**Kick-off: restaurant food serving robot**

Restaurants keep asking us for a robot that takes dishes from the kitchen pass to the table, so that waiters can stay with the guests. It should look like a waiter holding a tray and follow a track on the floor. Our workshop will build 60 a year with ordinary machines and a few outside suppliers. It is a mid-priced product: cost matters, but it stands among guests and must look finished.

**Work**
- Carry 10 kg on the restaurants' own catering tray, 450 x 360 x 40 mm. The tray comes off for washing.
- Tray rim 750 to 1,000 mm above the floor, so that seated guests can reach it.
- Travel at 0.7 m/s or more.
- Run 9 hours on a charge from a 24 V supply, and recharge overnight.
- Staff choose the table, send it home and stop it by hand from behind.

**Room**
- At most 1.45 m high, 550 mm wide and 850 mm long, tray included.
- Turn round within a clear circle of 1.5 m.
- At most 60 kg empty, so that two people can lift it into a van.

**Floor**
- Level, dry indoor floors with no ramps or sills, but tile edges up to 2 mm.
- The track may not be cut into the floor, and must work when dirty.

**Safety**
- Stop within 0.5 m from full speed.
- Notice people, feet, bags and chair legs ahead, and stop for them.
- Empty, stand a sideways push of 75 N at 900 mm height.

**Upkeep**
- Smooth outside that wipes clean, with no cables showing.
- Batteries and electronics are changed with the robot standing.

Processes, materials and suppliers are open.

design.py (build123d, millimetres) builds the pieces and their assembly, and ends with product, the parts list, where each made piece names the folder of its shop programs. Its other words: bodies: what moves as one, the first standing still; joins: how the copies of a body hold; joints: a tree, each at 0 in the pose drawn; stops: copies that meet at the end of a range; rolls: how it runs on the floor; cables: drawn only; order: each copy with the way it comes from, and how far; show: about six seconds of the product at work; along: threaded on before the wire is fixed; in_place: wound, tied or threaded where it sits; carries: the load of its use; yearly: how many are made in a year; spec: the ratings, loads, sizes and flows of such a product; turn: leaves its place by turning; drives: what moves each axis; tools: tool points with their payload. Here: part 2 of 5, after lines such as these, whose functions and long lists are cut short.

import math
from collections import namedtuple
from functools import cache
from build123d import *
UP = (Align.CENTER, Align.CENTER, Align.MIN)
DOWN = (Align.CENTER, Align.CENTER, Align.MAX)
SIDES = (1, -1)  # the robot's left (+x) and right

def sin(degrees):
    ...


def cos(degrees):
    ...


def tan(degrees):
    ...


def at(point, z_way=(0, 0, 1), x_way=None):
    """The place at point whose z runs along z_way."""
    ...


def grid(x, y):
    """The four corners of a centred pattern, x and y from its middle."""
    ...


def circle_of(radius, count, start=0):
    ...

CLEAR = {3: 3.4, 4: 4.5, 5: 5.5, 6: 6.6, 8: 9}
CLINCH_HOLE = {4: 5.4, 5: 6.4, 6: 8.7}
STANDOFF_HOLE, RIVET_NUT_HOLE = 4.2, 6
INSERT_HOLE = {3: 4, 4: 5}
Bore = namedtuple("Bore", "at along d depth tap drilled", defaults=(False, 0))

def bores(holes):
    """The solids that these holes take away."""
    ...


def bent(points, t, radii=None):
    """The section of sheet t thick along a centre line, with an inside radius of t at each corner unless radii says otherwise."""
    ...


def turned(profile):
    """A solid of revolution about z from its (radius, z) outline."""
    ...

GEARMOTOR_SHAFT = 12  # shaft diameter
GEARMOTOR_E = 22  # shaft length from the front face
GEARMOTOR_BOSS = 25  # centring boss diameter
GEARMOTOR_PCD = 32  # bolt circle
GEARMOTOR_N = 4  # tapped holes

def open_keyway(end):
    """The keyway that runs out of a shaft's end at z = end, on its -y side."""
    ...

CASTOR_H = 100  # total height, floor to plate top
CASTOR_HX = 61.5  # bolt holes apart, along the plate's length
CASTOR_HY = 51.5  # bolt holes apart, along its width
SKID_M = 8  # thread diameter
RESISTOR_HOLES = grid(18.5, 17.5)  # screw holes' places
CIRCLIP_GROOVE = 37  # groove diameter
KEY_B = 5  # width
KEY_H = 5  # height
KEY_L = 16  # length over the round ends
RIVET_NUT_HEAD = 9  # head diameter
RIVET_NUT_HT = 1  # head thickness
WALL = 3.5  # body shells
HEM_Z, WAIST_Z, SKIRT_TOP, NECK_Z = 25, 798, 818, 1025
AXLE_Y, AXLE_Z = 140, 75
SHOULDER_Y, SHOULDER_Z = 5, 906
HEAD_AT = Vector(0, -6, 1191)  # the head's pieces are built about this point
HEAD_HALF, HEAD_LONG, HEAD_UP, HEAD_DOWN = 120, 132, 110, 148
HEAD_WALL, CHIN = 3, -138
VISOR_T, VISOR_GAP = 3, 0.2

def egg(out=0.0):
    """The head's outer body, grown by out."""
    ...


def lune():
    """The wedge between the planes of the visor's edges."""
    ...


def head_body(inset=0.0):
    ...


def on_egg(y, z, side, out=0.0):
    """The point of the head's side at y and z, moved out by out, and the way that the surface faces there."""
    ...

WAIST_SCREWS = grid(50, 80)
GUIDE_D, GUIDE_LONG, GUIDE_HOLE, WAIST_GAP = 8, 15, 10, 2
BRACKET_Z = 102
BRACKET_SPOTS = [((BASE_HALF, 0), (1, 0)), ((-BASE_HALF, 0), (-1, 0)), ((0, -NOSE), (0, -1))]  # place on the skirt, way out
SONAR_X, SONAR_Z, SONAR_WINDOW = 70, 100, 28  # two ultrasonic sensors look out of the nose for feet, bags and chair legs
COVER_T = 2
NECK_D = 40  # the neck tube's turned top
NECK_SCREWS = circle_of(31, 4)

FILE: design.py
# ================================================================ head
FACE_HALF, FACE_POINT, FACE_TOP, FACE_BOTTOM, FACE_CORNER = 102, 15, 63, -92, 10  # the opening behind the visor
FACE_Y, FACE_T = -54, 2  # front of the face plate
EAR_D, EAR_T, EAR_SPOT = 72, 12, (2, -14)
EAR_RECESS_D, EAR_RECESS = 66, 2.8
VISOR_SCREW_SPOT = (-51, 15)
HEAD_SCREWS = circle_of(29, 4, 45)  # about the neck's axis
NECK_CABLE_WAY = 26
EYE_X, EYE_Z, EYE, EYE_DOT_PITCH, EYE_DOT, EYE_T = 43, -11, 68, 8.5, 5, 12
EYE_BOARD_SCREWS = [(side * EYE_X + x, y) for side in SIDES for x, y in grid(30, 39)]  # at the corners of both matrices
EYE_SPACER = 6
FACE_SCREWS = [(18, -72), (-18, -72)]
HEAD_HOLES = [
    *[Bore((x, y - HEAD_AT.Y, CHIN), (0, 0, 1), CLEAR[5], HEAD_WALL + 1) for x, y in HEAD_SCREWS],
    *[Bore(point, -normal, CLEAR[5], HEAD_WALL + 1) for point, normal in (on_egg(*EAR_SPOT, side) for side in SIDES)],
    *[Bore(point, -normal, INSERT_HOLE[3], HEAD_WALL + 1) for point, normal in (on_egg(*VISOR_SCREW_SPOT, side) for side in SIDES)],
]
VISOR_HOLES = [Bore(point, -normal, 3.7, VISOR_T + 1) for point, normal in (on_egg(*VISOR_SCREW_SPOT, side, VISOR_GAP + VISOR_T) for side in SIDES)]


def face_outline():
    with BuildSketch() as face:
        with BuildLine():
            for z in (FACE_TOP, FACE_BOTTOM):
                ThreePointArc((-FACE_HALF, FACE_POINT), (0, z), (FACE_HALF, FACE_POINT))
        make_face()
        fillet(face.vertices(), FACE_CORNER)
    return face.sketch


def make_head_shell():
    opening = face_outline()
    with BuildPart() as head:
        add(head_body())
        add(head_body(HEAD_WALL), mode=Mode.SUBTRACT)
        with BuildSketch(Plane.XZ):
            add(opening)
        extrude(amount=HEAD_LONG + 1, mode=Mode.SUBTRACT)
        with Locations((0, -HEAD_AT.Y, CHIN)):
            Cylinder(NECK_CABLE_WAY / 2, 4 * HEAD_WALL, mode=Mode.SUBTRACT)
        add(bores(HEAD_HOLES), mode=Mode.SUBTRACT)
    return head.part


def make_visor():
    with BuildPart() as visor:
        add(egg(VISOR_GAP + VISOR_T))
        add(egg(VISOR_GAP), mode=Mode.SUBTRACT)
        add(lune(), mode=Mode.INTERSECT)
        add(bores(VISOR_HOLES), mode=Mode.SUBTRACT)
    return visor.part


def make_ear():
    """Its hollow's floor, at z = 0, lies on the head."""
    r, rim, top = EAR_D / 2, -EAR_RECESS, EAR_T - EAR_RECESS
    with BuildPart() as ear:
        add(turned([(0, 0), (EAR_RECESS_D / 2, 0), (EAR_RECESS_D / 2, rim), (r, rim), (r, top - 1), (r - 1, top), (0, top)]))
        Cylinder(CLEAR[5] / 2, 2 * EAR_T, mode=Mode.SUBTRACT)
    return ear.part


def make_face_plate():
    """Built flat; x and y are the head's x and z."""
    opening = face_outline()
    with BuildPart() as plate:
        with BuildSketch():
            add(opening)
            offset(amount=-1.5)
            with Locations(*[(side * EYE_X, EYE_Z) for side in SIDES]):
                Rectangle(EYE + 1, EYE + 1, mode=Mode.SUBTRACT)
            with Locations(*FACE_SCREWS, *[(x, EYE_Z + y) for x, y in EYE_BOARD_SCREWS]):
                Circle(CLEAR[3] / 2, mode=Mode.SUBTRACT)
        extrude(amount=FACE_T)
    return plate.part


THICK = 3  # the loaded aluminium sheet
HEAD_BRACKET_WIDE, HEAD_BRACKET_END, HEAD_FLOOR = 55, 33.5, CHIN + HEAD_WALL
HEAD_BRACKET_HOLES = [Bore((x, FACE_Y + FACE_T, z), (0, 1, 0), 3, THICK, True) for x, z in FACE_SCREWS]


def make_head_bracket():
    foot, upright = HEAD_FLOOR + THICK / 2, FACE_Y + FACE_T + THICK / 2
    with BuildPart() as bracket:
        with BuildSketch(Plane.YZ):
            add(bent([(HEAD_BRACKET_END, foot), (upright + 22, foot), (upright, foot + 22), (upright, -62)], THICK))
        extrude(amount=HEAD_BRACKET_WIDE / 2, both=True)
        fillet(bracket.edges().filter_by(Axis.Z).group_by(Axis.Y)[-1], 7)
        with Locations((0, -HEAD_AT.Y, foot)):
            Cylinder(NECK_CABLE_WAY / 2, 2 * THICK, mode=Mode.SUBTRACT)
            with Locations(*HEAD_SCREWS):
                Cylinder(CLINCH_HOLE[5] / 2, 2 * THICK, mode=Mode.SUBTRACT)
        add(bores(HEAD_BRACKET_HOLES), mode=Mode.SUBTRACT)
    return bracket.part


COLLAR_Z = NECK_Z + 1  # it seats on the neck tube, clear of the torso
COLLAR_D, COLLAR_H = 94, HEAD_AT.Z + CHIN - COLLAR_Z
COLLAR_GROOVE = (16, 3, 3)  # height, width, depth
COLLAR_RECESS_D, COLLAR_RECESS = 76, 3  # over the screws that hold the torso
COLLAR_BORE, COLLAR_SEAT = NECK_D + 0.4, 21
COLLAR_LOCK_Z, COLLAR_LOCK_SEAT = 10, 29  # the screw at the back that locks it to the neck tube
COLLAR_HEAD_SEAT, COLLAR_SINK = 13, 10


def make_collar():
    r, (groove_z, groove_w, groove_deep) = COLLAR_D / 2, COLLAR_GROOVE
    with BuildPart() as collar:
        add(turned([(COLLAR_RECESS_D / 2, 0), (r - 0.5, 0), (r, 0.5), (r, groove_z), (r - groove_deep, groove_z), (r - groove_deep, groove_z + groove_w),
                    (r, groove_z + groove_w), (r, COLLAR_H - 0.5), (r - 0.5, COLLAR_H), (NECK_CABLE_WAY / 2, COLLAR_H), (NECK_CABLE_WAY / 2, COLLAR_SEAT),
                    (COLLAR_BORE / 2, COLLAR_SEAT), (COLLAR_BORE / 2, COLLAR_RECESS + 1), (COLLAR_BORE / 2 + 1, COLLAR_RECESS), (COLLAR_RECESS_D / 2, COLLAR_RECESS)]))
        with Locations(*HEAD_SCREWS):
            Cylinder(CLEAR[5] / 2, COLLAR_H, align=UP, mode=Mode.SUBTRACT)
            Cylinder(COLLAR_SINK / 2, COLLAR_HEAD_SEAT, align=UP, mode=Mode.SUBTRACT)
        with Locations(at((0, COLLAR_LOCK_SEAT, COLLAR_LOCK_Z), (0, 1, 0))):
            Cylinder(COLLAR_SINK / 2, r, align=UP, mode=Mode.SUBTRACT)
            Cylinder(CLEAR[5] / 2, COLLAR_LOCK_SEAT, align=DOWN, mode=Mode.SUBTRACT)
    return collar.part


# ================================================================ frame, welded from mild steel
STEEL_T = 4
DECK_Z = 130  # underside of the base plate
DECK_TOP = DECK_Z + STEEL_T
DECK_OUTLINE = [(26, -319), (44, -304), (120, -304), (158, -284), (190, -196), (190, -172), (122, -126), (122, -56), (188, -20), (188, 40), (172, 56), (172, 222)]  # the left half
DECK_WINDOWS = {-165: (170, 50, 15), 30: (100, 60, 15)}  # by their y: behind the castors, and under the battery pan
TAB_HIGH, TAB_PLAY = 3.5, 0.4  # ribs and cheeks stand with tabs in slots of the plates
POST, POST_WALL, POST_R, POST_X, POST_Y = 20, 2, 3, 95, 40
WAIST_PLATE_Z = SKIRT_TOP - WALL - WAIST_GAP - STEEL_T
POST_LONG = WAIST_PLATE_Z + STEEL_T - DECK_Z  # through both plates: a post stands on the welding table, and a cheek stands on it
BOX_T, BOX_LONG, BOX_WIDE, BOX_LIP = 2, 185, 158, 20
BOX_SCREWS, BOX_EAR, BOX_DRAIN = grid(70, 102), 14, 6
BATTERY, BATTERY_Y, BATTERY_Z = (77, 181, 167), 82, DECK_TOP + BOX_T  # over the drives, so that their weight gives the tyres grip
FOAM, FOAM_SQUEEZED, LINER = (150, 25, 6), 4, (120, 12, 3)  # the pad over the batteries and the strips round them, each squeezed by a third
STRAP_Y, STRAP_Z = POST_Y + POST / 2, BATTERY_Z + BATTERY[2] + FOAM_SQUEEZED
STRAP_REACH, STRAP_HIGH, STRAP_HOLE = 34, 32, RIVET_NUT_HEAD + 1
MOTOR_X = 133  # the gearbox's face
BLOCK_SCREWS = [(x, z) for x in (50, -50) for z in (8, 24)]  # in the drive's x and z
CASTOR_X, CASTOR_Y = 112, -235  # with 10 kg on the tray the centre of mass lies 145 behind the castors' treads
CASTOR_SCREWS = grid(CASTOR_HX / 2, CASTOR_HY / 2)
PIVOT_Z, PIVOT_SCREWS = 117, grid(13, 24)
RIB_X, RIB_TAB, RIB_TABS_Y, CROSS_RIB_TABS_X = POST_X + (POST + STEEL_T) / 2, 16, (-194, 0), (60, -60)
ANGLE_T, ANGLE_R = 4, 5  # skirt brackets and sensor hangers
BRACKET_WIDE, BRACKET_GAP, BRACKET_SCREWS, BRACKET_SLOT = 24, 0.25, (22, 36), 10
HANGERS = [at((0, -110, DECK_Z)), at((0, 186, DECK_Z), x_way=(-1, 0, 0))]  # track sensor, tag reader
HANGER_SCREWS = [(30, 20), (-30, 20)]
SONAR_BRACKETS = [at((side * SONAR_X, -312, DECK_Z)) for side in SIDES]
SONAR_BRACKET_SCREWS = [(18, 20), (-18, 20)]
# Four skids hang just clear of the floor, beside the castors and behind the drive wheels, and catch the robot when it is pushed over or rears up
LEG_SPOTS = [(side * x, y) for x, y in ((180, -185), (115, 211)) for side in SIDES]
SKID_GAP = 4  # the side skids land as the rocker meets its stop, the rear ones at a lean of 2.5 degrees
RESISTOR_SPOTS = [(side * 65, -102) for side in SIDES]  # the base plate is the brake resistors' heat sink
RESISTOR_SCREWS = [(x + u, y + v) for x, y in RESISTOR_SPOTS for u, v in RESISTOR_HOLES]
BUSHING_HOLE = 20
DECK_BUSHINGS = [(44, -30), (-44, -30)]  # left motor and track sensor, right motor and tag reader
BRACKETS = [at((x - u * (WALL + BRACKET_GAP), y - v * (WALL + BRACKET_GAP), DECK_Z), x_way=(-u, -v, 0)) for (x, y), (u, v) in BRACKET_SPOTS]
# Drives, castors and sensors are unscrewed from below, with the skirt in place
DRIVE_NUTS = [(side * (MOTOR_X + z), AXLE_Y + x) for side in SIDES for x, z in BLOCK_SCREWS]
PIVOT_NUTS = [(x, CASTOR_Y + y) for x, y in PIVOT_SCREWS]
BOX_HOLES = [(x, BATTERY_Y + y) for x, y in BOX_SCREWS]
DECK_SCREWS = [
    *[tuple((place * Pos(x, 0)).position)[:2] for place in BRACKETS for x in BRACKET_SCREWS],
    *[tuple((place * Pos(spot)).position)[:2] for place in HANGERS for spot in HANGER_SCREWS],
    *[tuple((place * Pos(spot)).position)[:2] for place in SONAR_BRACKETS for spot in SONAR_BRACKET_SCREWS],
]
BASE_HOLES = [Bore((x, y, DECK_Z), (0, 0, 1), 4, STEEL_T, True) for x, y in DECK_SCREWS + BOX_HOLES + RESISTOR_SCREWS]


def make_base_plate():
    with BuildPart() as plate:
        with BuildSketch(Plane.XY.offset(DECK_Z)) as outline:
            Polygon(*DECK_OUTLINE, *[(-x, y) for x, y in DECK_OUTLINE[::-1]], align=None)
            fillet(outline.vertices(), 12)
            for y, window in DECK_WINDOWS.items():
                with Locations((0, y)):
                    RectangleRounded(*window, mode=Mode.SUBTRACT)
            for d, spots in ((CLINCH_HOLE[6], DRIVE_NUTS + PIVOT_NUTS), (BUSHING_HOLE, DECK_BUSHINGS), (CLEAR[SKID_M], LEG_SPOTS)):
                with Locations(*spots):
                    Circle(d / 2, mode=Mode.SUBTRACT)
            with Locations(*grid(POST_X, POST_Y)):
                RectangleRounded(POST + TAB_PLAY, POST + TAB_PLAY, POST_WALL, mode=Mode.SUBTRACT)
            for (wide, long), spots in (((STEEL_T, RIB_TAB), [(side * RIB_X, y) for side in SIDES for y in RIB_TABS_Y]), ((RIB_TAB, STEEL_T), [(x, CASTOR_Y) for x in CROSS_RIB_TABS_X])):
                with Locations(*spots):
                    Rectangle(wide + TAB_PLAY, long + TAB_PLAY, mode=Mode.SUBTRACT)
        extrude(amount=STEEL_T)
        add(bores(BASE_HOLES), mode=Mode.SUBTRACT)
    return plate.part


LEG_D, LEG_LONG, LEG_THREAD, LEG_DRILLED, LEG_NUT = 20, 90, 22, 26, 6.8
LEG_HOLES = [Bore((0, 0, end * LEG_LONG / 2), (0, 0, -end), SKID_M, LEG_THREAD, True, LEG_DRILLED) for end in SIDES]


def make_skid_leg():
    """Hangs under the base plate; a skid is screwed into its foot, set to the floor and locked by a nut."""
    with BuildPart() as leg:
        Cylinder(LEG_D / 2, LEG_LONG)
        chamfer(leg.edges().filter_by(GeomType.CIRCLE), 0.5)
        add(bores(LEG_HOLES), mode=Mode.SUBTRACT)
    return leg.part


RIB_HIGH, RIB_END, RIB_SLOPE = 30, 20, 80
RIB_FRONT, RIB_BACK = CASTOR_Y - 12, POST_Y + POST / 2


def make_deck_rib():
    """Stands on the base plate beside two posts and carries the castors' load back to them; x is the robot's y. Its front tab reaches down as the rocker's stop."""
    with BuildPart() as rib:
        with BuildSketch() as outline:
            Polygon((RIB_FRONT, 0), (RIB_BACK, 0), (RIB_BACK, RIB_HIGH), (RIB_FRONT + RIB_SLOPE, RIB_HIGH), (RIB_FRONT, RIB_END), align=None)
            fillet(outline.vertices().filter_by_position(Axis.Y, 1, RIB_HIGH), 4)
            for y, deep in zip(RIB_TABS_Y, (DECK_TOP - SWING_STOP_Z, TAB_HIGH)):
                with Locations((y, 0)):
                    Rectangle(RIB_TAB, 2 * deep)
        extrude(amount=STEEL_T / 2, both=True)
    return rib.part


def make_cross_rib():
    """Stands over the castors' pivot, between the deck ribs."""
    with BuildPart() as rib:
        with BuildSketch():
            Rectangle(2 * RIB_X - STEEL_T, RIB_END, align=(Align.CENTER, Align.MIN))
            with Locations(*[(x, 0) for x in CROSS_RIB_TABS_X]):
                Rectangle(RIB_TAB, 2 * TAB_HIGH)
        extrude(amount=STEEL_T / 2, both=True)
    return rib.part


def make_battery_box():
    """A pan with four lips that is screwed on the base plate; its floor's top is z = 0."""
    floor, (ear_x, ear_y) = -BOX_T / 2, BOX_SCREWS[0]
    with BuildPart() as box:
        for plane, inside, lip in ((Plane.YZ, BOX_LONG, LINER[0] + BOX_T), (Plane.XZ, BOX_WIDE, BOX_LONG - 6 * BOX_T)):
            half = (inside + BOX_T) / 2
            with BuildSketch(plane):
                add(bent([(half, BOX_LIP), (half, floor), (-half, floor), (-half, BOX_LIP)], BOX_T))
            extrude(amount=lip / 2, both=True)
        with BuildSketch():
            with Locations((ear_x, 0), (-ear_x, 0)):
                SlotCenterToCenter(2 * ear_y, BOX_EAR, rotation=90)
            with Locations(*BOX_SCREWS):
                Circle(CLEAR[4] / 2, mode=Mode.SUBTRACT)
        extrude(amount=-BOX_T)
        with Locations(*[HANGERS[1].position + Vector(-x, -y - BATTERY_Y, -DECK_Z) for x, y in HANGER_SCREWS]):
            Hole(BOX_DRAIN / 2)
    return box.part


BOARD_PANEL_LOW, BOARD_PANEL_HIGH = 280, 630
BOARD_PANEL_SCREWS_Z = (325, 615)
STRAP_SCREWS = [(side * POST_X, BOARD_PANEL_SCREWS_Z[0]) for side in SIDES]


def make_battery_strap():
    """An angle that hangs on the heads of the rear posts' rivet nuts and presses its pad on the batteries."""
    half = THICK / 2
    with BuildPart() as strap:
        with BuildSketch(Plane.YZ):
            add(bent([(half, STRAP_HIGH), (half, half), (STRAP_REACH, half)], THICK))
        extrude(amount=POST_X + POST / 2, both=True)
        fillet(strap.edges().filter_by(Axis.Z).group_by(Axis.Y)[-1], 6)
        add(bores([Bore((x, 0, z - STRAP_Z), (0, 1, 0), STRAP_HOLE, THICK) for x, z in STRAP_SCREWS]), mode=Mode.SUBTRACT)
    return strap.part


POST_HOLES = [Bore((0, -POST / 2, z - DECK_Z), (0, 1, 0), RIVET_NUT_HOLE, POST_WALL) for z in BOARD_PANEL_SCREWS_Z]


def make_post():
    with BuildPart() as post:
        with BuildSketch():
            RectangleRounded(POST, POST, POST_R)
            RectangleRounded(POST - 2 * POST_WALL, POST - 2 * POST_WALL, POST_R - POST_WALL, mode=Mode.SUBTRACT)
        extrude(amount=POST_LONG)
        add(bores(POST_HOLES), mode=Mode.SUBTRACT)
    return post.part


WAIST_OUTLINE = [(60, -90), (111, -56), (111, 56), (60, 90)]
WAIST_WINDOW, WAIST_WINDOW_Y = (110, 44, 15), -44
WAIST_BUSHINGS = [(0, 0), (-45, 38)]  # junction board, touch panel
JUNCTION_SPOT, JUNCTION_SCREWS = (28, 40), [(25, 0), (-25, 0)]
JUNCTION_STANDOFFS = [(JUNCTION_SPOT[0] + x, JUNCTION_SPOT[1] + y) for x, y in JUNCTION_SCREWS]
CHEEK_TAB = 30
WAIST_HOLES = [Bore((x, y, STEEL_T), (0, 0, -1), 4, STEEL_T, True) for x, y in WAIST_SCREWS]


def make_waist_plate():
    with BuildPart() as plate:
        with BuildSketch() as outline:
            Polygon(*WAIST_OUTLINE, *[(-x, y) for x, y in WAIST_OUTLINE[::-1]], align=None)
            fillet(outline.vertices(), 10)
            with Locations((0, WAIST_WINDOW_Y)):
                RectangleRounded(*WAIST_WINDOW, mode=Mode.SUBTRACT)
            for d, spots in ((BUSHING_HOLE, WAIST_BUSHINGS), (STANDOFF_HOLE, JUNCTION_STANDOFFS)):
                with Locations(*spots):
                    Circle(d / 2, mode=Mode.SUBTRACT)
            with Locations(*grid(POST_X, POST_Y)):
                RectangleRounded(POST + TAB_PLAY, POST + TAB_PLAY, POST_WALL, mode=Mode.SUBTRACT)
            with Locations(*[(side * POST_X, BEAM_Y) for side in SIDES]):
                Rectangle(STEEL_T + TAB_PLAY, CHEEK_TAB + TAB_PLAY, mode=Mode.SUBTRACT)
        extrude(amount=STEEL_T)
        add(bores(WAIST_HOLES), mode=Mode.SUBTRACT)
    return plate.part


BEAM_DEEP, BEAM_HIGH, BEAM_WALL, BEAM_R, BEAM_LONG = 50, 50, 3, 4, 218  # EN 10219, 42.9 to 45.1 inside; its seam lies at the front
BEAM_PLAY = 0.6  # in the cheeks, on whose windows' floors it lies
SHAFT_D, SHAFT_FLAT = 42, 17  # the shoulder shaft, and its flat from the axis: drawn against the beam's rear wall, the flat levels the arm and carries the tray's moment
BEAM_Y = SHOULDER_Y + SHAFT_FLAT + BEAM_WALL - BEAM_DEEP / 2
BEAM_SCREWS_X = (34, 58)
NECK_SEAT = 34
BEAM_BUSHINGS = [((0, 0, -1), BEAM_HIGH / 2), ((0, 1, 0), BEAM_DEEP / 2)]  # way out and wall: the head's lead, the arms' leads
BEAM_HOLES = [
    *[Bore((side * x, BEAM_DEEP / 2, 0), (0, -1, 0), CLEAR[8], BEAM_WALL) for side in SIDES for x in BEAM_SCREWS_X],
    *[Bore(Vector(out) * wall, -Vector(out), BUSHING_HOLE, BEAM_WALL) for out, wall in BEAM_BUSHINGS],
]
CHEEK_Z = WAIST_PLATE_Z + STEEL_T
CHEEK_FOOT, CHEEK_TOP, CHEEK_RIM = 100, 72, 11


def make_shoulder_beam():
    with BuildPart() as beam:
        with BuildSketch(Plane.YZ):
            RectangleRounded(BEAM_DEEP, BEAM_HIGH, BEAM_R)
            RectangleRounded(BEAM_DEEP - 2 * BEAM_WALL, BEAM_HIGH - 2 * BEAM_WALL, BEAM_R - BEAM_WALL, mode=Mode.SUBTRACT)
        extrude(amount=BEAM_LONG / 2, both=True)
        with Locations((0, -BEAM_Y, 0)):
            Cylinder(NECK_SEAT / 2, BEAM_HIGH, align=UP, mode=Mode.SUBTRACT)
        add(bores(BEAM_HOLES), mode=Mode.SUBTRACT)
    return beam.part


def make_cheek():
    """Stands on the waist plate over a pair of posts and carries the shoulder beam."""
    middle = SHOULDER_Z - CHEEK_Z
    top = middle + BEAM_HIGH / 2 + CHEEK_RIM
    with BuildPart() as cheek:
        with BuildSketch() as outline:
            Polygon((-CHEEK_FOOT / 2, 0), (CHEEK_FOOT / 2, 0), (CHEEK_TOP / 2, top), (-CHEEK_TOP / 2, top), align=None)
            fillet(outline.vertices().group_by(Axis.Y)[-1], 10)
            Rectangle(CHEEK_TAB, 2 * TAB_HIGH)
            with Locations((0, middle + BEAM_PLAY / 2)):
                RectangleRounded(BEAM_DEEP + BEAM_PLAY, BEAM_HIGH + BEAM_PLAY, BEAM_R, mode=Mode.SUBTRACT)
        extrude(amount=STEEL_T / 2, both=True)
    return cheek.part


NECK_FOOT = SHOULDER_Z + BEAM_HIGH / 2
NECK_LONG = COLLAR_Z + COLLAR_SEAT - NECK_FOOT
NECK_TUBE_D, NECK_BORE, NECK_SPIGOT_D, NECK_SPIGOT = 42, 30, NECK_SEAT - 0.2, 2.5
NECK_SHOULDER = NECK_Z - WALL - STEEL_T - NECK_FOOT
NECK_HOLES = [Bore((0, NECK_D / 2, COLLAR_Z + COLLAR_LOCK_Z - NECK_FOOT), (0, -1, 0), 5, (NECK_D - NECK_BORE) / 2 + 1, True)]
NECK_FLANGE_D = 76
NECK_FLANGE_HOLES = [Bore((x, y, STEEL_T), (0, 0, -1), 4, STEEL_T, True) for x, y in NECK_SCREWS]


def make_neck_tube():
    """Its spigot stands in the beam, and the neck flange lies on its shoulder."""
    bore, spigot, tube_r, top = (d / 2 for d in (NECK_BORE, NECK_SPIGOT_D, NECK_TUBE_D, NECK_D))
    with BuildPart() as tube:
        add(turned([(bore, -NECK_SPIGOT), (spigot - 0.5, -NECK_SPIGOT), (spigot, 0.5 - NECK_SPIGOT), (spigot, 0), (tube_r, 0), (tube_r, NECK_SHOULDER),
                    (top, NECK_SHOULDER), (top, NECK_LONG - 1), (top - 1, NECK_LONG), (bore, NECK_LONG)]))
        add(bores(NECK_HOLES), mode=Mode.SUBTRACT)
    return tube.part


def make_neck_flange():
    with BuildPart() as flange:
        with BuildSketch():
            Circle(NECK_FLANGE_D / 2)
            Circle(NECK_D / 2 + 0.2, mode=Mode.SUBTRACT)
        extrude(amount=STEEL_T)
        add(bores(NECK_FLANGE_HOLES), mode=Mode.SUBTRACT)
    return flange.part


SKIRT_BRACKET_HOLES = [Bore((0, 0, BRACKET_Z - DECK_Z), (1, 0, 0), 4, ANGLE_T, True)]


def make_skirt_bracket():
    """An angle under the base plate, set out to the skirt in its slots; x runs inward."""
    half = ANGLE_T / 2
    with BuildPart() as bracket:
        with BuildSketch(Plane.XZ):
            add(bent([(BRACKET_SCREWS[1] + BRACKET_SLOT, -half), (half, -half), (half, BRACKET_Z - DECK_Z - 10)], ANGLE_T, [ANGLE_R]))
        extrude(amount=BRACKET_WIDE / 2, both=True)
        with BuildSketch():
            with Locations(*[(x, 0) for x in BRACKET_SCREWS]):
                SlotOverall(BRACKET_SLOT, CLEAR[4])
        extrude(amount=-ANGLE_T, mode=Mode.SUBTRACT)
        add(bores(SKIRT_BRACKET_HOLES), mode=Mode.SUBTRACT)
    return bracket.part


SENSOR_Z, SENSOR_HIGH, SENSOR_SCREW_X, HANGER_WIDE = 43, 30, 32, 84  # the sensors' undersides are 28 over the floor
HANGER_HOLES = [Bore((side * SENSOR_SCREW_X, 0, SENSOR_Z - DECK_Z), (0, 1, 0), 4, ANGLE_T, True) for side in SIDES]


def make_sensor_hanger():
    """Aluminium, to keep steel away from the magnetic sensor."""
    half = ANGLE_T / 2
    with BuildPart() as hanger:
        with BuildSketch(Plane.YZ):
            add(bent([(29, -half), (half, -half), (half, SENSOR_Z - DECK_Z - 10)], ANGLE_T, [ANGLE_R]))
        extrude(amount=HANGER_WIDE / 2, both=True)
        with Locations(*HANGER_SCREWS):
            Cylinder(CLEAR[4] / 2, ANGLE_T, align=DOWN, mode=Mode.SUBTRACT)
        add(bores(HANGER_HOLES), mode=Mode.SUBTRACT)
    return hanger.part


SONAR, SONAR_SCREWS, SONAR_EAR, SONAR_HORN = (42, 24, 14), 27, 2, (16, 3)
SONAR_BRACKET_WIDE, SONAR_BRACKET_LEG = 66, 27
SONAR_BRACKET_HOLES = [Bore((side * SONAR_SCREWS, 0, SONAR_Z - DECK_Z), (0, 1, 0), 3, ANGLE_T, True) for side in SIDES]


def make_sonar_bracket():
    """Holds an ultrasonic sensor close behind its window in the nose."""
    half = ANGLE_T / 2
    with BuildPart() as bracket:
        with BuildSketch(Plane.YZ):
            add(bent([(SONAR_BRACKET_LEG, -half), (half, -half), (half, SONAR_Z - DECK_Z - SONAR[1] / 2)], ANGLE_T, [ANGLE_R]))
        extrude(amount=SONAR_BRACKET_WIDE / 2, both=True)
        with Locations(*SONAR_BRACKET_SCREWS):
            Cylinder(CLEAR[4] / 2, ANGLE_T, align=DOWN, mode=Mode.SUBTRACT)
        add(bores(SONAR_BRACKET_HOLES), mode=Mode.SUBTRACT)
    return bracket.part


# ================================================================ wheel drive; z runs out along the axle from the gearbox's face, y is up
DRIVES = [at((side * MOTOR_X, AXLE_Y, AXLE_Z), (side, 0, 0), (0, side, 0)) for side in SIDES]
MOTOR_PILOT, MOTOR_SCREWS = GEARMOTOR_BOSS + 0.1, circle_of(GEARMOTOR_PCD / 2, GEARMOTOR_N, 45)
BLOCK_WIDE, BLOCK_BELOW, BLOCK_ABOVE, BLOCK_T, BLOCK_FLOOR, BLOCK_BORE, BLOCK_R = 72, 31, DECK_Z - AXLE_Z, 34, 4, 42, 8.5
BLOCK_TOP_WIDE, BLOCK_TOP = 116, 12  # the flange under the base plate
CARTRIDGE_SCREWS = circle_of(29, 4, 45)
COUPLING_D, COUPLING_HUB, SPIDER_BORE = 25, 10, 7  # hub, spider and hub are equally long
COUPLING_Z = GEARMOTOR_E - COUPLING_HUB  # both shafts end flush with their hubs, and leave the spider its room
CLAMP_X, CLAMP_SEAT, CLAMP_SLIT, CLAMP_SINK = 9, 4, 1, 6  # each hub is slit, and a screw across the slit clamps it on its shaft and key
CLAMP_SCREWS_Z = (COUPLING_Z + COUPLING_HUB / 2, COUPLING_Z + 2.5 * COUPLING_HUB)
BEARING_BORE, BEARING_D, BEARING_W = 15, 35, 11  # 6202
BEARING_Z, BEARING_SPACE = 44.5, 5
BEARING_END = BEARING_Z + 2 * BEARING_W + BEARING_SPACE
CIRCLIP_Z, CIRCLIP_SLOT = BEARING_END + 0.1, 1.6  # DIN 472, 35 x 1.5
CARTRIDGE_START, CARTRIDGE_FLANGE, CARTRIDGE_END = 29, 6, 76.5
CARTRIDGE_FLANGE_D, CARTRIDGE_D, CARTRIDGE_THROAT = 70, 46, 29
AXLE_START, AXLE_END_D, AXLE_COLLAR_D, AXLE_COLLAR_Z, AXLE_END = COUPLING_Z + 2 * COUPLING_HUB, GEARMOTOR_SHAFT, 20, 42.5, 93
AXLE_THREAD, AXLE_DRILLED = 12, 16
KEY_Z, KEY_SEAT = 82.5, 3  # DIN 6885 A
WHEEL_D, WHEEL_W, WHEEL_Z, HUB_END = 150, 40, 69, 93.5
BLOCK_TOP_HOLES = [Bore((x, BLOCK_ABOVE, z), (0, -1, 0), CLEAR[6], BLOCK_TOP) for x, z in BLOCK_SCREWS]
BLOCK_FACE_HOLES = [Bore((x, y, BLOCK_T), (0, 0, -1), 5, 12, True, 16) for x, y in CARTRIDGE_SCREWS]
BLOCK_KEY_HOLE = Bore((CLAMP_X, -BLOCK_BELOW, CLAMP_SCREWS_Z[0]), (0, 1, 0), 8, BLOCK_BELOW - 15)  # reaches the coupling's inner screw


def block_outline():
    with BuildSketch() as outline:
        with Locations((0, (BLOCK_ABOVE - BLOCK_BELOW) / 2)):
            Rectangle(BLOCK_WIDE, BLOCK_ABOVE + BLOCK_BELOW)
        with Locations((0, BLOCK_ABOVE - BLOCK_TOP / 2)):
            Rectangle(BLOCK_TOP_WIDE, BLOCK_TOP)
        fillet(outline.vertices().filter_by_position(Axis.X, -BLOCK_WIDE / 2, BLOCK_WIDE / 2).filter_by_position(Axis.Y, -BLOCK_BELOW, BLOCK_ABOVE - 1), BLOCK_R)
    return outline.sketch


def make_drive_block():
    """Motor pilot and cartridge bore lie in one line."""
    with BuildPart() as block:
        extrude(block_outline(), amount=BLOCK_T)
        with Locations((0, 0, BLOCK_FLOOR)):
            Cylinder(BLOCK_BORE / 2, BLOCK_T, align=UP, mode=Mode.SUBTRACT)
        with Locations((0, 0, BLOCK_T)):
            Cone(BLOCK_BORE / 2, BLOCK_BORE / 2 + 0.5, 0.5, align=DOWN, mode=Mode.SUBTRACT)
        Cylinder(MOTOR_PILOT / 2, BLOCK_FLOOR, align=UP, mode=Mode.SUBTRACT)
        with Locations(*MOTOR_SCREWS):
            Cylinder(CLEAR[4] / 2, BLOCK_FLOOR, align=UP, mode=Mode.SUBTRACT)
        add(bores([*BLOCK_TOP_HOLES, *BLOCK_FACE_HOLES, BLOCK_KEY_HOLE]), mode=Mode.SUBTRACT)
    return block.part


CARTRIDGE_PILOT = BLOCK_BORE - 0.06
CARTRIDGE_HOLES = [
    *[Bore((x, y, BLOCK_T), (0, 0, 1), CLEAR[5], CARTRIDGE_FLANGE) for x, y in CARTRIDGE_SCREWS],
    Bore((CLAMP_X, -CARTRIDGE_FLANGE_D / 2, CLAMP_SCREWS_Z[1]), (0, 1, 0), 3.2, CARTRIDGE_FLANGE_D / 2 - 9),  # a hexagon key reaches the coupling's outer screw
]


def make_bearing_cartridge():
    pilot, flange, body, seat, throat = (d / 2 for d in (CARTRIDGE_PILOT, CARTRIDGE_FLANGE_D, CARTRIDGE_D, BEARING_D, CARTRIDGE_THROAT))
    face, end = BLOCK_T + CARTRIDGE_FLANGE, CARTRIDGE_END
    with BuildPart() as cartridge:
        add(turned([(throat, CARTRIDGE_START), (pilot - 0.5, CARTRIDGE_START), (pilot, CARTRIDGE_START + 0.5), (pilot, BLOCK_T), (flange - 0.5, BLOCK_T), (flange, BLOCK_T + 0.5),
                    (flange, face - 0.5), (flange - 0.5, face), (body, face), (body, end - 0.5), (body - 0.5, end), (seat + 0.5, end), (seat, end - 0.5), (seat, BEARING_Z), (throat, BEARING_Z)]))
        with Locations((0, 0, CIRCLIP_Z)):
            Cylinder(CIRCLIP_GROOVE / 2, CIRCLIP_SLOT, align=UP, mode=Mode.SUBTRACT)
        add(bores(CARTRIDGE_HOLES), mode=Mode.SUBTRACT)
    return cartridge.part


AXLE_STUB_D, AXLE_SEAT_D, AXLE_HUB_D = AXLE_END_D - 0.02, BEARING_BORE + 0.01, BEARING_BORE - 0.02  # coupling f7, bearings k6, wheel f7
AXLE_HOLE = Bore((0, 0, AXLE_END), (0, 0, -1), 6, AXLE_THREAD, True, AXLE_DRILLED)


def make_axle():
    stub, collar, seat, hub = (d / 2 for d in (AXLE_STUB_D, AXLE_COLLAR_D, AXLE_SEAT_D, AXLE_HUB_D))
    with BuildPart() as axle:
        add(turned([(0, AXLE_START), (stub - 0.5, AXLE_START), (stub, AXLE_START + 0.5), (stub, AXLE_COLLAR_Z), (collar, AXLE_COLLAR_Z), (collar, BEARING_Z),
                    (seat, BEARING_Z), (seat, BEARING_END - 1), (hub, BEARING_END - 0.5), (hub, AXLE_END - 0.5), (hub - 0.5, AXLE_END), (0, AXLE_END)]))
        add(open_keyway(AXLE_START), mode=Mode.SUBTRACT)  # for the coupling
        with BuildSketch(Plane.XZ.offset(BEARING_BORE / 2 - KEY_SEAT)):
            with Locations((0, KEY_Z)):
                SlotOverall(KEY_L, KEY_B, rotation=90)
        extrude(amount=KEY_H, mode=Mode.SUBTRACT)
        add(bores([AXLE_HOLE]), mode=Mode.SUBTRACT)
    return axle.part


SPACER_D, SPACER_BORE = 20, 15.1


def make_bearing_spacer():
    with BuildPart() as spacer:
        Cylinder(SPACER_D / 2, BEARING_SPACE, align=UP)
        Cylinder(SPACER_BORE / 2, BEARING_SPACE, align=UP, mode=Mode.SUBTRACT)
    return spacer.part


# ================================================================ castor rocker; built about the castors' line, y = 0
# Both castors hang on one arm that rocks about its middle: they share their load evenly, and so do the drive wheels, on an uneven floor and in braking too
SWING_T, SWING_INSIDE, SWING_CORNER = 3, 80, 6
SWING_HALF = CASTOR_X + 40
SWING, SWING_TOP = 1.5, 125  # degrees each way, until the arm meets a deck rib's tab: one castor climbs 6 mm while the other stays down
SWING_STOP_Z = round(SWING_TOP + (RIB_X + STEEL_T / 2) * tan(SWING), 1)
SWING_WINDOW, SWING_WINDOW_X, SWING_KEY_HOLE = (36, 52, 8), 50, 12
PIN_D, PIN_SHANK, PIN_GROOVE, PIN_CLIP, PIN_END = 8, 7.94, 6, 0.7, 3  # 5/16 inch bright bar, grooves for DIN 6799 6
PIN_SLOT = PIN_CLIP + 0.05
PIN_GRIP = SWING_INSIDE + 2 * SWING_T + 0.8
PIN_LONG = PIN_GRIP + 2 * PIN_END
PIVOT_BLOCK = (40, SWING_INSIDE - 1, 20)  # flat bar 40 x 20
SWING_HOLES = [Bore((0, side * (SWING_INSIDE / 2 + SWING_T), PIVOT_Z), (0, -side, 0), PIN_D, SWING_T) for side in SIDES]
PIVOT_BLOCK_HOLES = [Bore((x, y, DECK_Z - PIVOT_Z), (0, 0, -1), CLEAR[6], PIVOT_BLOCK[2]) for x, y in PIVOT_SCREWS]

def make_castor_arm():
    half, floor = (SWING_INSIDE + SWING_T) / 2, CASTOR_H + SWING_T / 2
    with BuildPart() as arm:
        with BuildSketch(Plane.YZ):
            add(bent([(-half, SWING_TOP), (-half, floor), (half, floor), (half, SWING_TOP)], SWING_T))
        extrude(amount=SWING_HALF, both=True)
        fillet(arm.edges().filter_by(Axis.Y).group_by(Axis.Z)[-1], SWING_CORNER)
        with BuildSketch(Plane.XY.offset(CASTOR_H)):
            with Locations(*[(side * CASTOR_X + x, y) for side in SIDES for x, y in CASTOR_SCREWS]):
                Circle(CLINCH_HOLE[6] / 2)
            with Locations(*PIVOT_SCREWS):  # the pivot block's screws go in through these
                Circle(SWING_KEY_HOLE / 2)
            with Locations(*[(side * SWING_WINDOW_X, 0) for side in SIDES]):
                RectangleRounded(*SWING_WINDOW)
        extrude(amount=SWING_T, mode=Mode.SUBTRACT)
        add(bores(SWING_HOLES), mode=Mode.SUBTRACT)
    return arm.part


def make_pivot_block():
    """Built about the pin; four screws pass through it beside the pin's bore."""
    with BuildPart() as block:
        with Locations((0, 0, DECK_Z - PIVOT_Z)):
            Box(*PIVOT_BLOCK, align=DOWN)
        Cylinder(PIN_D / 2, SWING_INSIDE, rotation=(90, 0, 0), mode=Mode.SUBTRACT)
        add(bores(PIVOT_BLOCK_HOLES), mode=Mode.SUBTRACT)
    return block.part


def make_pivot_pin():
    with BuildPart() as pin:
        Cylinder(PIN_SHANK / 2, PIN_LONG)
        chamfer(pin.edges().filter_by(GeomType.CIRCLE), 0.5)
        with BuildSketch(*[Plane.XY.offset(end * (PIN_GRIP + PIN_SLOT) / 2) for end in SIDES]):
            Circle(PIN_D)
            Circle(PIN_GROOVE / 2, mode=Mode.SUBTRACT)
        extrude(amount=PIN_SLOT / 2, both=True, mode=Mode.SUBTRACT)
    return pin.part


# ================================================================ arms
ARM_X, TUBE_WIDE, TUBE_DEEP, TUBE_WALL, TUBE_R = 210, 50, 80, 4, 1
ARM_LEAN, ELBOW_Z, WRIST_Y = 20, 788, -242
MITRE = (90 - ARM_LEAN) / 2
UPPER_LONG = (SHOULDER_Z - ELBOW_Z) / cos(ARM_LEAN)  # shoulder to elbow
ELBOW_Y = SHOULDER_Y - UPPER_LONG * sin(ARM_LEAN)
FORE_LONG = ELBOW_Y - WRIST_Y
UPPER_TOP, CROWN = 44, 6  # the tube ends over the shoulder in an arc
CROWN_R = (TUBE_DEEP**2 / 4 + CROWN**2) / (2 * CROWN)
LINE_DEEP = 0.3  # the vee line down the front of the upper arm
SEAM_DEEP, SEAM_X, SEAM_Z = 0.5, TUBE_WIDE / 2 - TUBE_WALL, 31  # the seam round the cap's lip, under and beside its screw
UPPERS = [Pos(side * ARM_X, SHOULDER_Y, SHOULDER_Z) * Rot(-ARM_LEAN, 0, 0) for side in SIDES]
FORES = [Pos(side * ARM_X, ELBOW_Y, ELBOW_Z) for side in SIDES]
DISC_D, DISC_T, DISC_SHIFT, DISC_SCREW_R = 84, 2, 3, 31
DISC_AT = (-DISC_SHIFT * sin(MITRE), DISC_SHIFT * cos(MITRE))  # y, z from the elbow, along the mitre
DISC_SCREWS = circle_of(DISC_SCREW_R, 6, MITRE)
UPPER_SCREWS, FORE_SCREWS = [DISC_SCREWS[k] for k in (5, 0, 1)], DISC_SCREWS[2:5]
ELBOW_PIN_D, ELBOW_NOTCH, ELBOW_PIN_THREAD, ELBOW_PIN_DRILLED = 14, 14.2, 12, 16
SHOULDER_SCREW_R, DOWEL_D, DOWEL_LONG = 27, 4, 12  # four screws and two dowels on one circle
SHOULDER_SCREWS, SHOULDER_DOWELS = circle_of(SHOULDER_SCREW_R, 4, 45), circle_of(SHOULDER_SCREW_R, 2, 90)
SHOULDER_PILOT, SHOULDER_FLANGE_D, SHOULDER_FLANGE, SHOULDER_BORE, SHOULDER_INNER_X = 20, 70, 8, 12, 24
SHAFT_LONG = ARM_X - TUBE_WIDE / 2 - SHOULDER_INNER_X
NUT_PLATE, NUT_PLATE_T = 70, 6
CAP_T, CAP_LEG, CAP_SCREW_Z = 3, 24, 36
HAND_SCREWS = [(y, z) for y in (-217, -231) for z in (26, -26)]  # y in the product, z from the forearm's middle
WRIST_SCREW = (-7, -226)  # x outward from the forearm's middle, y in the product


def in_upper(y, z):
    """A point given from the elbow, in the upper arm's own y and z."""
    return y * cos(ARM_LEAN) - z * sin(ARM_LEAN), y * sin(ARM_LEAN) + z * cos(ARM_LEAN) - UPPER_LONG


def elbow_holes(spots):
    return [Bore((wall * TUBE_WIDE / 2, y, z), (-wall, 0, 0), 4, TUBE_WALL, True) for wall in SIDES for y, z in spots]


def upper_arm_holes(side):
    inner = -side * TUBE_WIDE / 2
    return [
        *elbow_holes([in_upper(DISC_AT[0] + y, DISC_AT[1] + z) for y, z in UPPER_SCREWS]),
        *[Bore((inner, y, z), (side, 0, 0), CLEAR[6], TUBE_WALL) for y, z in circle_of(SHOULDER_SCREW_R, 4, 45 + ARM_LEAN)],
        Bore((inner, 0, 0), (side, 0, 0), SHOULDER_PILOT, TUBE_WALL),
        Bore((0, -TUBE_DEEP / 2, CAP_SCREW_Z), (0, 1, 0), CLEAR[3], TUBE_WALL),
    ]


def upper_arm_dowel_holes(side):
    """Reamed to a slip fit."""
    return [Bore((-side * TUBE_WIDE / 2, y, z), (side, 0, 0), DOWEL_D + 0.02, TUBE_WALL) for y, z in circle_of(SHOULDER_SCREW_R, 2, 90 + ARM_LEAN)]


def forearm_holes(side):
    return [
        *elbow_holes([(DISC_AT[0] + y, DISC_AT[1] + z) for y, z in FORE_SCREWS]),
        *[Bore((side * TUBE_WIDE / 2, y - ELBOW_Y, z), (-side, 0, 0), CLEAR[4], TUBE_WALL) for y, z in HAND_SCREWS],
        Bore((side * WRIST_SCREW[0], WRIST_SCREW[1] - ELBOW_Y, TUBE_DEEP / 2), (0, 0, -1), CLEAR[3], TUBE_WALL),
        Bore((-side * TUBE_WIDE / 2, LEAD_Y - ELBOW_Y, FINGER_TOP + RANGER_Z), (side, 0, 0), LEAD_HOLE, TUBE_WALL),  # way out for the tray sensor's lead
    ]


def tube_section():
    with BuildSketch() as section:
        RectangleRounded(TUBE_WIDE, TUBE_DEEP, TUBE_R)
        Rectangle(TUBE_WIDE - 2 * TUBE_WALL, TUBE_DEEP - 2 * TUBE_WALL, mode=Mode.SUBTRACT)
    return section.sketch


def upper_arm(side):
    """Built along z about the shoulder's axis."""
    half, slant = TUBE_DEEP / 2, TUBE_DEEP / 2 * tan(MITRE)
    with BuildPart() as arm:
        extrude(tube_section(), amount=2 * UPPER_LONG, both=True)
        with BuildSketch(Plane.YZ):
            with BuildLine():
                Polyline((-half, UPPER_TOP), (-half, slant - UPPER_LONG), (half, -slant - UPPER_LONG), (half, UPPER_TOP))
                ThreePointArc((half, UPPER_TOP), (0, UPPER_TOP + CROWN), (-half, UPPER_TOP))
            make_face()
            with Locations(in_upper(*DISC_AT)):
                Circle(ELBOW_NOTCH / 2, mode=Mode.SUBTRACT)
        extrude(amount=TUBE_WIDE, both=True, mode=Mode.INTERSECT)
        with BuildSketch(Plane.XY.offset(SEAM_Z)):
            with Locations((0, -half)):
                RegularPolygon(LINE_DEEP, 4)
        extrude(amount=-SEAM_Z - UPPER_LONG, mode=Mode.SUBTRACT)
        with BuildSketch(Plane.XY.offset(SEAM_Z)):
            with Locations((SEAM_X, -half), (-SEAM_X, -half)):
                RegularPolygon(SEAM_DEEP, 4)
        extrude(amount=UPPER_TOP, mode=Mode.SUBTRACT)
        with BuildSketch(Plane.YZ):
            with Locations((-half, SEAM_Z)):
                RegularPolygon(SEAM_DEEP, 4)
        extrude(amount=TUBE_WIDE, both=True, mode=Mode.SUBTRACT)
        add(bores(upper_arm_holes(side) + upper_arm_dowel_holes(side)), mode=Mode.SUBTRACT)
    return arm.part


def make_left_upper_arm():
    return upper_arm(1)


def make_right_upper_arm():
    return mirror(upper_arm(1), about=Plane.YZ)


def forearm(side):
    """Built along -y from the elbow."""
    half, slant = TUBE_DEEP / 2, TUBE_DEEP / 2 * tan(MITRE)
    with BuildPart() as arm:
        extrude(Plane.XZ * tube_section(), amount=FORE_LONG, both=True)
        with BuildSketch(Plane.YZ):
            Polygon((-FORE_LONG, -half), (slant, -half), (-slant, half), (-FORE_LONG, half), align=None)
            with Locations(DISC_AT):
                Circle(ELBOW_NOTCH / 2, mode=Mode.SUBTRACT)
        extrude(amount=TUBE_WIDE, both=True, mode=Mode.INTERSECT)
        add(bores(forearm_holes(side)), mode=Mode.SUBTRACT)
    return arm.part


def make_left_forearm():
    return forearm(1)


def make_right_forearm():
    return mirror(forearm(1), about=Plane.YZ)


CAP_HOLES = [Bore((0, TUBE_WALL - TUBE_DEEP / 2, CAP_SCREW_Z), (0, 1, 0), 3, CAP_T, True)]


def make_shoulder_cap():
    """A curved strip that closes the upper arm, its two legs inside the tube."""
    half, rise = TUBE_DEEP / 2 - TUBE_WALL - CAP_T / 2, 12  # the flats beside the arc rise by this angle
    middle = CROWN_R - CAP_T / 2
    peak = UPPER_TOP + CROWN - CROWN_R + middle / cos(rise)
    corner = peak - half * tan(rise)
    with BuildPart() as cap:
        with BuildSketch(Plane.YZ):
            add(bent([(-half, CAP_LEG), (-half, corner), (0, peak), (half - 0.3, corner), (half - 0.3, CAP_LEG)], CAP_T, [CAP_T, CROWN_R - CAP_T, CAP_T]))
        extrude(amount=TUBE_WIDE / 2 - TUBE_WALL - 0.3, both=True)
        add(bores(CAP_HOLES), mode=Mode.SUBTRACT)
    return cap.part


def make_elbow_disc():
    with BuildPart() as disc:
        with BuildSketch():
            Circle(DISC_D / 2)
            Circle(CLEAR[6] / 2, mode=Mode.SUBTRACT)
            with Locations(*DISC_SCREWS):
                Circle(CLEAR[4] / 2, mode=Mode.SUBTRACT)
        extrude(amount=DISC_T / 2, both=True)
    return disc.part


ELBOW_PIN_HOLES = [Bore((0, 0, end * TUBE_WIDE / 2), (0, 0, -end), 6, ELBOW_PIN_THREAD, True, ELBOW_PIN_DRILLED) for end in SIDES]


def make_elbow_pin():
    """Lies in the notches of both tubes, and centres the discs."""
    with BuildPart() as pin:
        Cylinder(ELBOW_PIN_D / 2, TUBE_WIDE)
        chamfer(pin.edges().filter_by(GeomType.CIRCLE), 0.5)
        add(bores(ELBOW_PIN_HOLES), mode=Mode.SUBTRACT)
    return pin.part


SHAFT_PILOT_D, SHAFT_PILOT = SHOULDER_PILOT - 0.2, TUBE_WALL + NUT_PLATE_T + 0.5  # centres arm and nut plate, and leads the cable through both
SHAFT_FLAT_LONG, SHAFT_MOUTH = BEAM_LONG / 2 - SHOULDER_INNER_X + 5, 1.5
# The shaft's z runs in from the arm and its x points to the robot's back
SHAFT_FLANGE_HOLES = [Bore((x, y, 0), (0, 0, 1), CLEAR[6], SHOULDER_FLANGE) for x, y in SHOULDER_SCREWS]
SHAFT_DOWEL_HOLES = [Bore((x, y, 0), (0, 0, 1), DOWEL_D, SHOULDER_FLANGE) for x, y in SHOULDER_DOWELS]
SHAFT_CROSS_HOLES = [Bore((SHAFT_FLAT, 0, ARM_X - TUBE_WIDE / 2 - x), (-1, 0, 0), 8, SHAFT_FLAT - SHOULDER_BORE / 2 + 2, True) for x in BEAM_SCREWS_X]


def make_shoulder_shaft():
    r, flange, pilot, bore = SHAFT_D / 2, SHOULDER_FLANGE_D / 2, SHAFT_PILOT_D / 2, SHOULDER_BORE / 2
    with BuildPart() as shaft:
        add(turned([(bore, SHAFT_MOUTH - SHAFT_PILOT), (bore + SHAFT_MOUTH, -SHAFT_PILOT), (pilot - 0.5, -SHAFT_PILOT), (pilot, 0.5 - SHAFT_PILOT), (pilot, 0), (flange - 0.5, 0), (flange, 0.5), (flange, SHOULDER_FLANGE - 0.5),
                    (flange - 0.5, SHOULDER_FLANGE), (r, SHOULDER_FLANGE), (r, SHAFT_LONG - 1), (r - 1, SHAFT_LONG), (bore, SHAFT_LONG)]))
        with Locations((SHAFT_FLAT, 0, SHAFT_LONG)):
            Box(SHAFT_D, SHAFT_D, SHAFT_FLAT_LONG, align=(Align.MIN, Align.CENTER, Align.MAX), mode=Mode.SUBTRACT)
        add(bores(SHAFT_FLANGE_HOLES + SHAFT_DOWEL_HOLES + SHAFT_CROSS_HOLES), mode=Mode.SUBTRACT)
    return shaft.part


NUT_PLATE_HOLES = [Bore((x, y, 0), (0, 0, 1), 6, NUT_PLATE_T, True) for x, y in SHOULDER_SCREWS]


def make_nut_plate():
    with BuildPart() as plate:
        with BuildSketch():
            Circle(NUT_PLATE / 2)
            Circle(SHOULDER_PILOT / 2, mode=Mode.SUBTRACT)
        extrude(amount=NUT_PLATE_T)
        add(bores(NUT_PLATE_HOLES), mode=Mode.SUBTRACT)
    return plate.part


# ================================================================ hands and tray; a hand is built about its forearm's middle, with the product's y
HAND_LEG_X, HAND_X = TUBE_WIDE / 2 - TUBE_WALL - THICK / 2, 4  # the sheet's middle inside the tube, and at the palm
HAND_START, WRIST_BENDS, WRIST_HALF = -209, (-246, -267), 35.5
THUMB_START, THUMB_END, THUMB_TOP = -273, -385, 74
THUMB_SCREWS_Y, THUMB_SCREW_Z = (-303, -364), 57
FINGER_TOP, FINGER_WIDE, FINGER_PITCH, FINGER_ROOT = 40, 17, 20, -345
CURL_START, CURL_R, CURL = -352, 60, 40
FINGER_TIPS = (36, 36, 24)  # straight lengths past the curl
PALM_BOTTOM = FINGER_TOP - (len(FINGER_TIPS) - 1) * FINGER_PITCH - FINGER_WIDE


def make_left_hand():
    curl_x = HAND_X - CURL_R - THICK / 2
    tips = Plane((curl_x + CURL_R * cos(CURL), CURL_START - CURL_R * sin(CURL), 0), (-sin(CURL), -cos(CURL), 0), (-cos(CURL), sin(CURL), 0))
    slant = Vector(HAND_X - HAND_LEG_X, WRIST_BENDS[1] - WRIST_BENDS[0])
    joggle = Plane(Vector(HAND_LEG_X, WRIST_BENDS[0]) + slant / 2, slant, slant.cross(Vector(0, 0, 1)))
    with BuildPart() as hand:
        with BuildSketch():
            add(bent([(HAND_LEG_X, HAND_START), (HAND_LEG_X, WRIST_BENDS[0]), (HAND_X, WRIST_BENDS[1]), (HAND_X, THUMB_END)], THICK))
        extrude(amount=2 * THUMB_TOP, both=True)
        with BuildSketch(Plane.YZ) as side_view:  # wrist, palm, thumb and the roots of the fingers
            Polygon((THUMB_END, FINGER_TOP + THICK), (CURL_START, FINGER_TOP + THICK), (CURL_START, PALM_BOTTOM), (WRIST_BENDS[1] + 4, PALM_BOTTOM),
                    (WRIST_BENDS[1] + 4, -WRIST_HALF), (HAND_START, -WRIST_HALF), (HAND_START, WRIST_HALF), (THUMB_START, WRIST_HALF),
                    (THUMB_START, THUMB_TOP), (THUMB_END, THUMB_TOP), align=None)
            fillet(side_view.vertices().group_by(Axis.Y)[-1].sort_by(Axis.X)[-1], 26)
            fillet(side_view.vertices().group_by(Axis.Y)[-1].sort_by(Axis.X)[0], 10)
            for k in range(len(FINGER_TIPS)):
                with Locations((CURL_START, FINGER_TOP + THICK / 2 - k * FINGER_PITCH)):
                    SlotOverall(2 * (FINGER_ROOT - CURL_START), FINGER_PITCH - FINGER_WIDE, mode=Mode.SUBTRACT)
            with Locations(*[(y, THUMB_SCREW_Z) for y in THUMB_SCREWS_Y]):
                Circle(CLEAR[4] / 2, mode=Mode.SUBTRACT)
            with Locations(*HAND_SCREWS):
                Circle(CLINCH_HOLE[4] / 2, mode=Mode.SUBTRACT)
        extrude(amount=TUBE_WIDE, both=True, mode=Mode.INTERSECT)
        with BuildSketch(joggle):  # the slope of the notch under the wrist
            Polygon((-10, -WRIST_HALF), (11, -WRIST_HALF), (11, PALM_BOTTOM), (4, PALM_BOTTOM), align=None)
        extrude(amount=THICK, both=True, mode=Mode.SUBTRACT)
        for k, tip in enumerate(FINGER_TIPS):
            z = FINGER_TOP - FINGER_WIDE / 2 - k * FINGER_PITCH
            with BuildSketch(Plane.XZ.offset(-CURL_START)) as root:
                with Locations((HAND_X, z)):
                    Rectangle(THICK, FINGER_WIDE)
            revolve(root.sketch, Axis((curl_x, CURL_START, 0), (0, 0, -1)), CURL)
            with BuildSketch(tips) as end:
                with Locations((tip / 2, z)):
                    Rectangle(tip, FINGER_WIDE)
                fillet(end.vertices().group_by(Axis.X)[-1], 4)
            extrude(amount=-THICK)
    return hand.part


def make_right_hand():
    return mirror(make_left_hand(), about=Plane.YZ)


WRIST_COVER_HOLES = [Bore((*WRIST_SCREW, THICK / 2), (0, 0, -1), 3, THICK, True)]


def make_wrist_cover():
    """Lies under the forearm's top wall and fills the corner behind the hand's joggle."""
    inner, outer, palm = TUBE_WALL + 0.3 - TUBE_WIDE / 2, HAND_LEG_X - THICK / 2 - 0.3, HAND_X - THICK / 2 - 1
    with BuildPart() as cover:
        with BuildSketch() as outline:
            Polygon((inner, HAND_START - 4), (inner, WRIST_Y), (palm, WRIST_BENDS[1] + 1), (outer, WRIST_BENDS[0] + 2), (outer, HAND_START - 4), align=None)
            fillet(outline.vertices(), 3)
        extrude(amount=THICK / 2, both=True)
        add(bores(WRIST_COVER_HOLES), mode=Mode.SUBTRACT)
    return cover.part


TRAY_Y, TRAY_WIDE, TRAY_LONG, TRAY_DEEP, TRAY_T = -325, 450, 360, 40, 0.8
CARRIER_Z = ELBOW_Z + FINGER_TOP  # it lies on the first fingers
CARRIER_HALF, CARRIER_BACK, CARRIER_FRONT, CARRIER_RIM = 182, -180, -442, 42
EAR_X, CARRIER_EAR_TOP = ARM_X + HAND_X - THICK, 26
CARRIER_EAR_Y, CARRIER_EAR_ROOT = (THUMB_SCREWS_Y[0] + 14, THUMB_SCREWS_Y[1] - 14), 20
RANGER_X, RANGER_Y, RANGER_Z, RANGER_SCREWS = 159, -456, -11, 18.5
TONGUE_HALF, TONGUE_END = 130, -466  # carries the front pads near the tray's edge
PAD_T, PADS = 2, [(side * 115, -458) for side in SIDES]
TRAY_STUDS, TRAY_STUD_HOLE = [(side * 150, -202) for side in SIDES], 5  # welded under the tray; with two knurled nuts off, it lifts out for washing
TRAY_Z = CARRIER_Z + THICK + PAD_T
LEAD_Y, LEAD_HOLE = -228, 6  # each tray sensor's lead leaves its forearm here, and passes the sensor's tab through a like hole
LEAD_COVER, LEAD_COVER_T, LEAD_COVER_LUG = (14, 15.5), 1.5, 3  # width and depth, wall, thickness of the lugs
LEAD_COVER_SCREWS = [(147, -250), (147, -425)]
CARRIER_HOLES = [
    *[Bore((side * (EAR_X + THICK / 2), y, THUMB_SCREW_Z - FINGER_TOP), (-side, 0, 0), CLINCH_HOLE[4], THICK) for side in SIDES for y in THUMB_SCREWS_Y],
    *[Bore((side * RANGER_X + end * RANGER_SCREWS, RANGER_Y, RANGER_Z), (0, 1, 0), 3, THICK, True) for side in SIDES for end in SIDES],
    *[Bore((side * RANGER_X, RANGER_Y, RANGER_Z), (0, 1, 0), LEAD_HOLE, THICK) for side in SIDES],
    *[Bore((side * x, y, 0), (0, 0, 1), 3, THICK, True) for side in SIDES for x, y in LEAD_COVER_SCREWS],
]


def make_tray_carrier():
    """Three cross bars and their links in one sheet, with an ear for each thumb and a tab for each sensor."""
    middle, tab = THICK / 2, 2 * (CARRIER_HALF - RANGER_X)
    window = (CARRIER_HALF - 1.5 * CARRIER_RIM, (CARRIER_BACK - CARRIER_FRONT - 3 * CARRIER_RIM) / 2)
    with BuildPart() as carrier:
        with BuildSketch() as outline:
            with Locations((0, (CARRIER_BACK + CARRIER_FRONT) / 2)):
                Rectangle(2 * CARRIER_HALF, CARRIER_BACK - CARRIER_FRONT)
            with Locations((0, CARRIER_FRONT)):
                RectangleRounded(2 * TONGUE_HALF, 2 * (CARRIER_FRONT - TONGUE_END), 10)
            fillet(outline.vertices().group_by(Axis.Y)[-1], 15)
            with Locations((0, sum(CARRIER_EAR_Y) / 2)):
                Rectangle(2 * (CARRIER_HALF + CARRIER_EAR_ROOT + 1), CARRIER_EAR_Y[0] - CARRIER_EAR_Y[1])
            fillet(outline.vertices().filter_by_position(Axis.Y, CARRIER_EAR_Y[1] - 1, CARRIER_EAR_Y[0] + 1).filter_by_position(Axis.X, -CARRIER_HALF - 0.5, CARRIER_HALF + 0.5), CARRIER_EAR_ROOT)
            with Locations((0, (CARRIER_BACK + CARRIER_FRONT) / 2)):
                with GridLocations(window[0] + CARRIER_RIM, window[1] + CARRIER_RIM, 2, 2):
                    RectangleRounded(*window, 12, mode=Mode.SUBTRACT)
            with Locations(*TRAY_STUDS):
                Circle(TRAY_STUD_HOLE / 2, mode=Mode.SUBTRACT)
        extrude(amount=THICK)
        for side in SIDES:
            with BuildSketch(Plane.XZ.offset(-CARRIER_EAR_Y[0])):
                add(bent([(side * CARRIER_HALF, middle), (side * EAR_X, middle), (side * EAR_X, CARRIER_EAR_TOP)], THICK))
            extrude(amount=CARRIER_EAR_Y[0] - CARRIER_EAR_Y[1], dir=(0, -1, 0))
            with BuildSketch(Plane.YZ.offset(side * RANGER_X)):
                add(bent([(CARRIER_FRONT, middle), (RANGER_Y + middle, middle), (RANGER_Y + middle, RANGER_Z - 6)], THICK))
            extrude(amount=tab / 2, both=True)
        add(bores(CARRIER_HOLES), mode=Mode.SUBTRACT)
    return carrier.part


def make_left_lead_cover():
    """A printed channel from the forearm's inner wall to the sensor's tab; its rim, at z = 0, lies under the carrier."""
    (wide, deep), end, front = LEAD_COVER, ARM_X - TUBE_WIDE / 2 - 1, RANGER_Y + THICK + 0.2
    with BuildPart() as cover:
        for half, past, depth, mode in ((wide / 2, 0, deep, Mode.ADD), (wide / 2 - LEAD_COVER_T, 1, deep - LEAD_COVER_T, Mode.SUBTRACT)):
            with BuildSketch():
                Polygon((RANGER_X - half, front - past), (RANGER_X + half, front - past), (RANGER_X + half, LEAD_Y - half), (end + past, LEAD_Y - half),
                        (end + past, LEAD_Y + half), (RANGER_X - half, LEAD_Y + half), align=None)
            extrude(amount=-depth, mode=mode)
        with Locations(*LEAD_COVER_SCREWS):
            Box(12, 10, LEAD_COVER_LUG, align=DOWN)
            Cylinder(CLEAR[3] / 2, LEAD_COVER_LUG, align=DOWN, mode=Mode.SUBTRACT)
        with Locations((RANGER_X, front, 0)):
            Box(2 * wide, 2 * THICK, THICK + 0.3, align=DOWN, mode=Mode.SUBTRACT)  # clear of the tab's bend
    return cover.part


def make_right_lead_cover():
    return mirror(make_left_lead_cover(), about=Plane.YZ)


# ================================================================ electrics on the front posts
BOARD_T, BOARD_STANDOFF = 1.6, 10
RACK_HALF, RACK_Y = POST_X + POST / 2, -POST_Y - POST / 2 - RIVET_NUT_HT  # the board panel's back lies on the posts' rivet nuts
CONTROLLER, CONTROLLER_Z, CONTROLLER_SCREWS = (150, 90), 522, [(x, y) for x in (-70, 0, 70) for y in (-40, 40)]
DRIVER, DRIVER_Z, DRIVER_SCREWS = (150, 100), 420, [*grid(70, 45), *grid(22, 45)]
CONTROLLER_AT, DRIVER_AT = (at((0, RACK_Y - COVER_T + BOARD_STANDOFF, z), (0, 1, 0), (-1, 0, 0)) for z in (CONTROLLER_Z, DRIVER_Z))
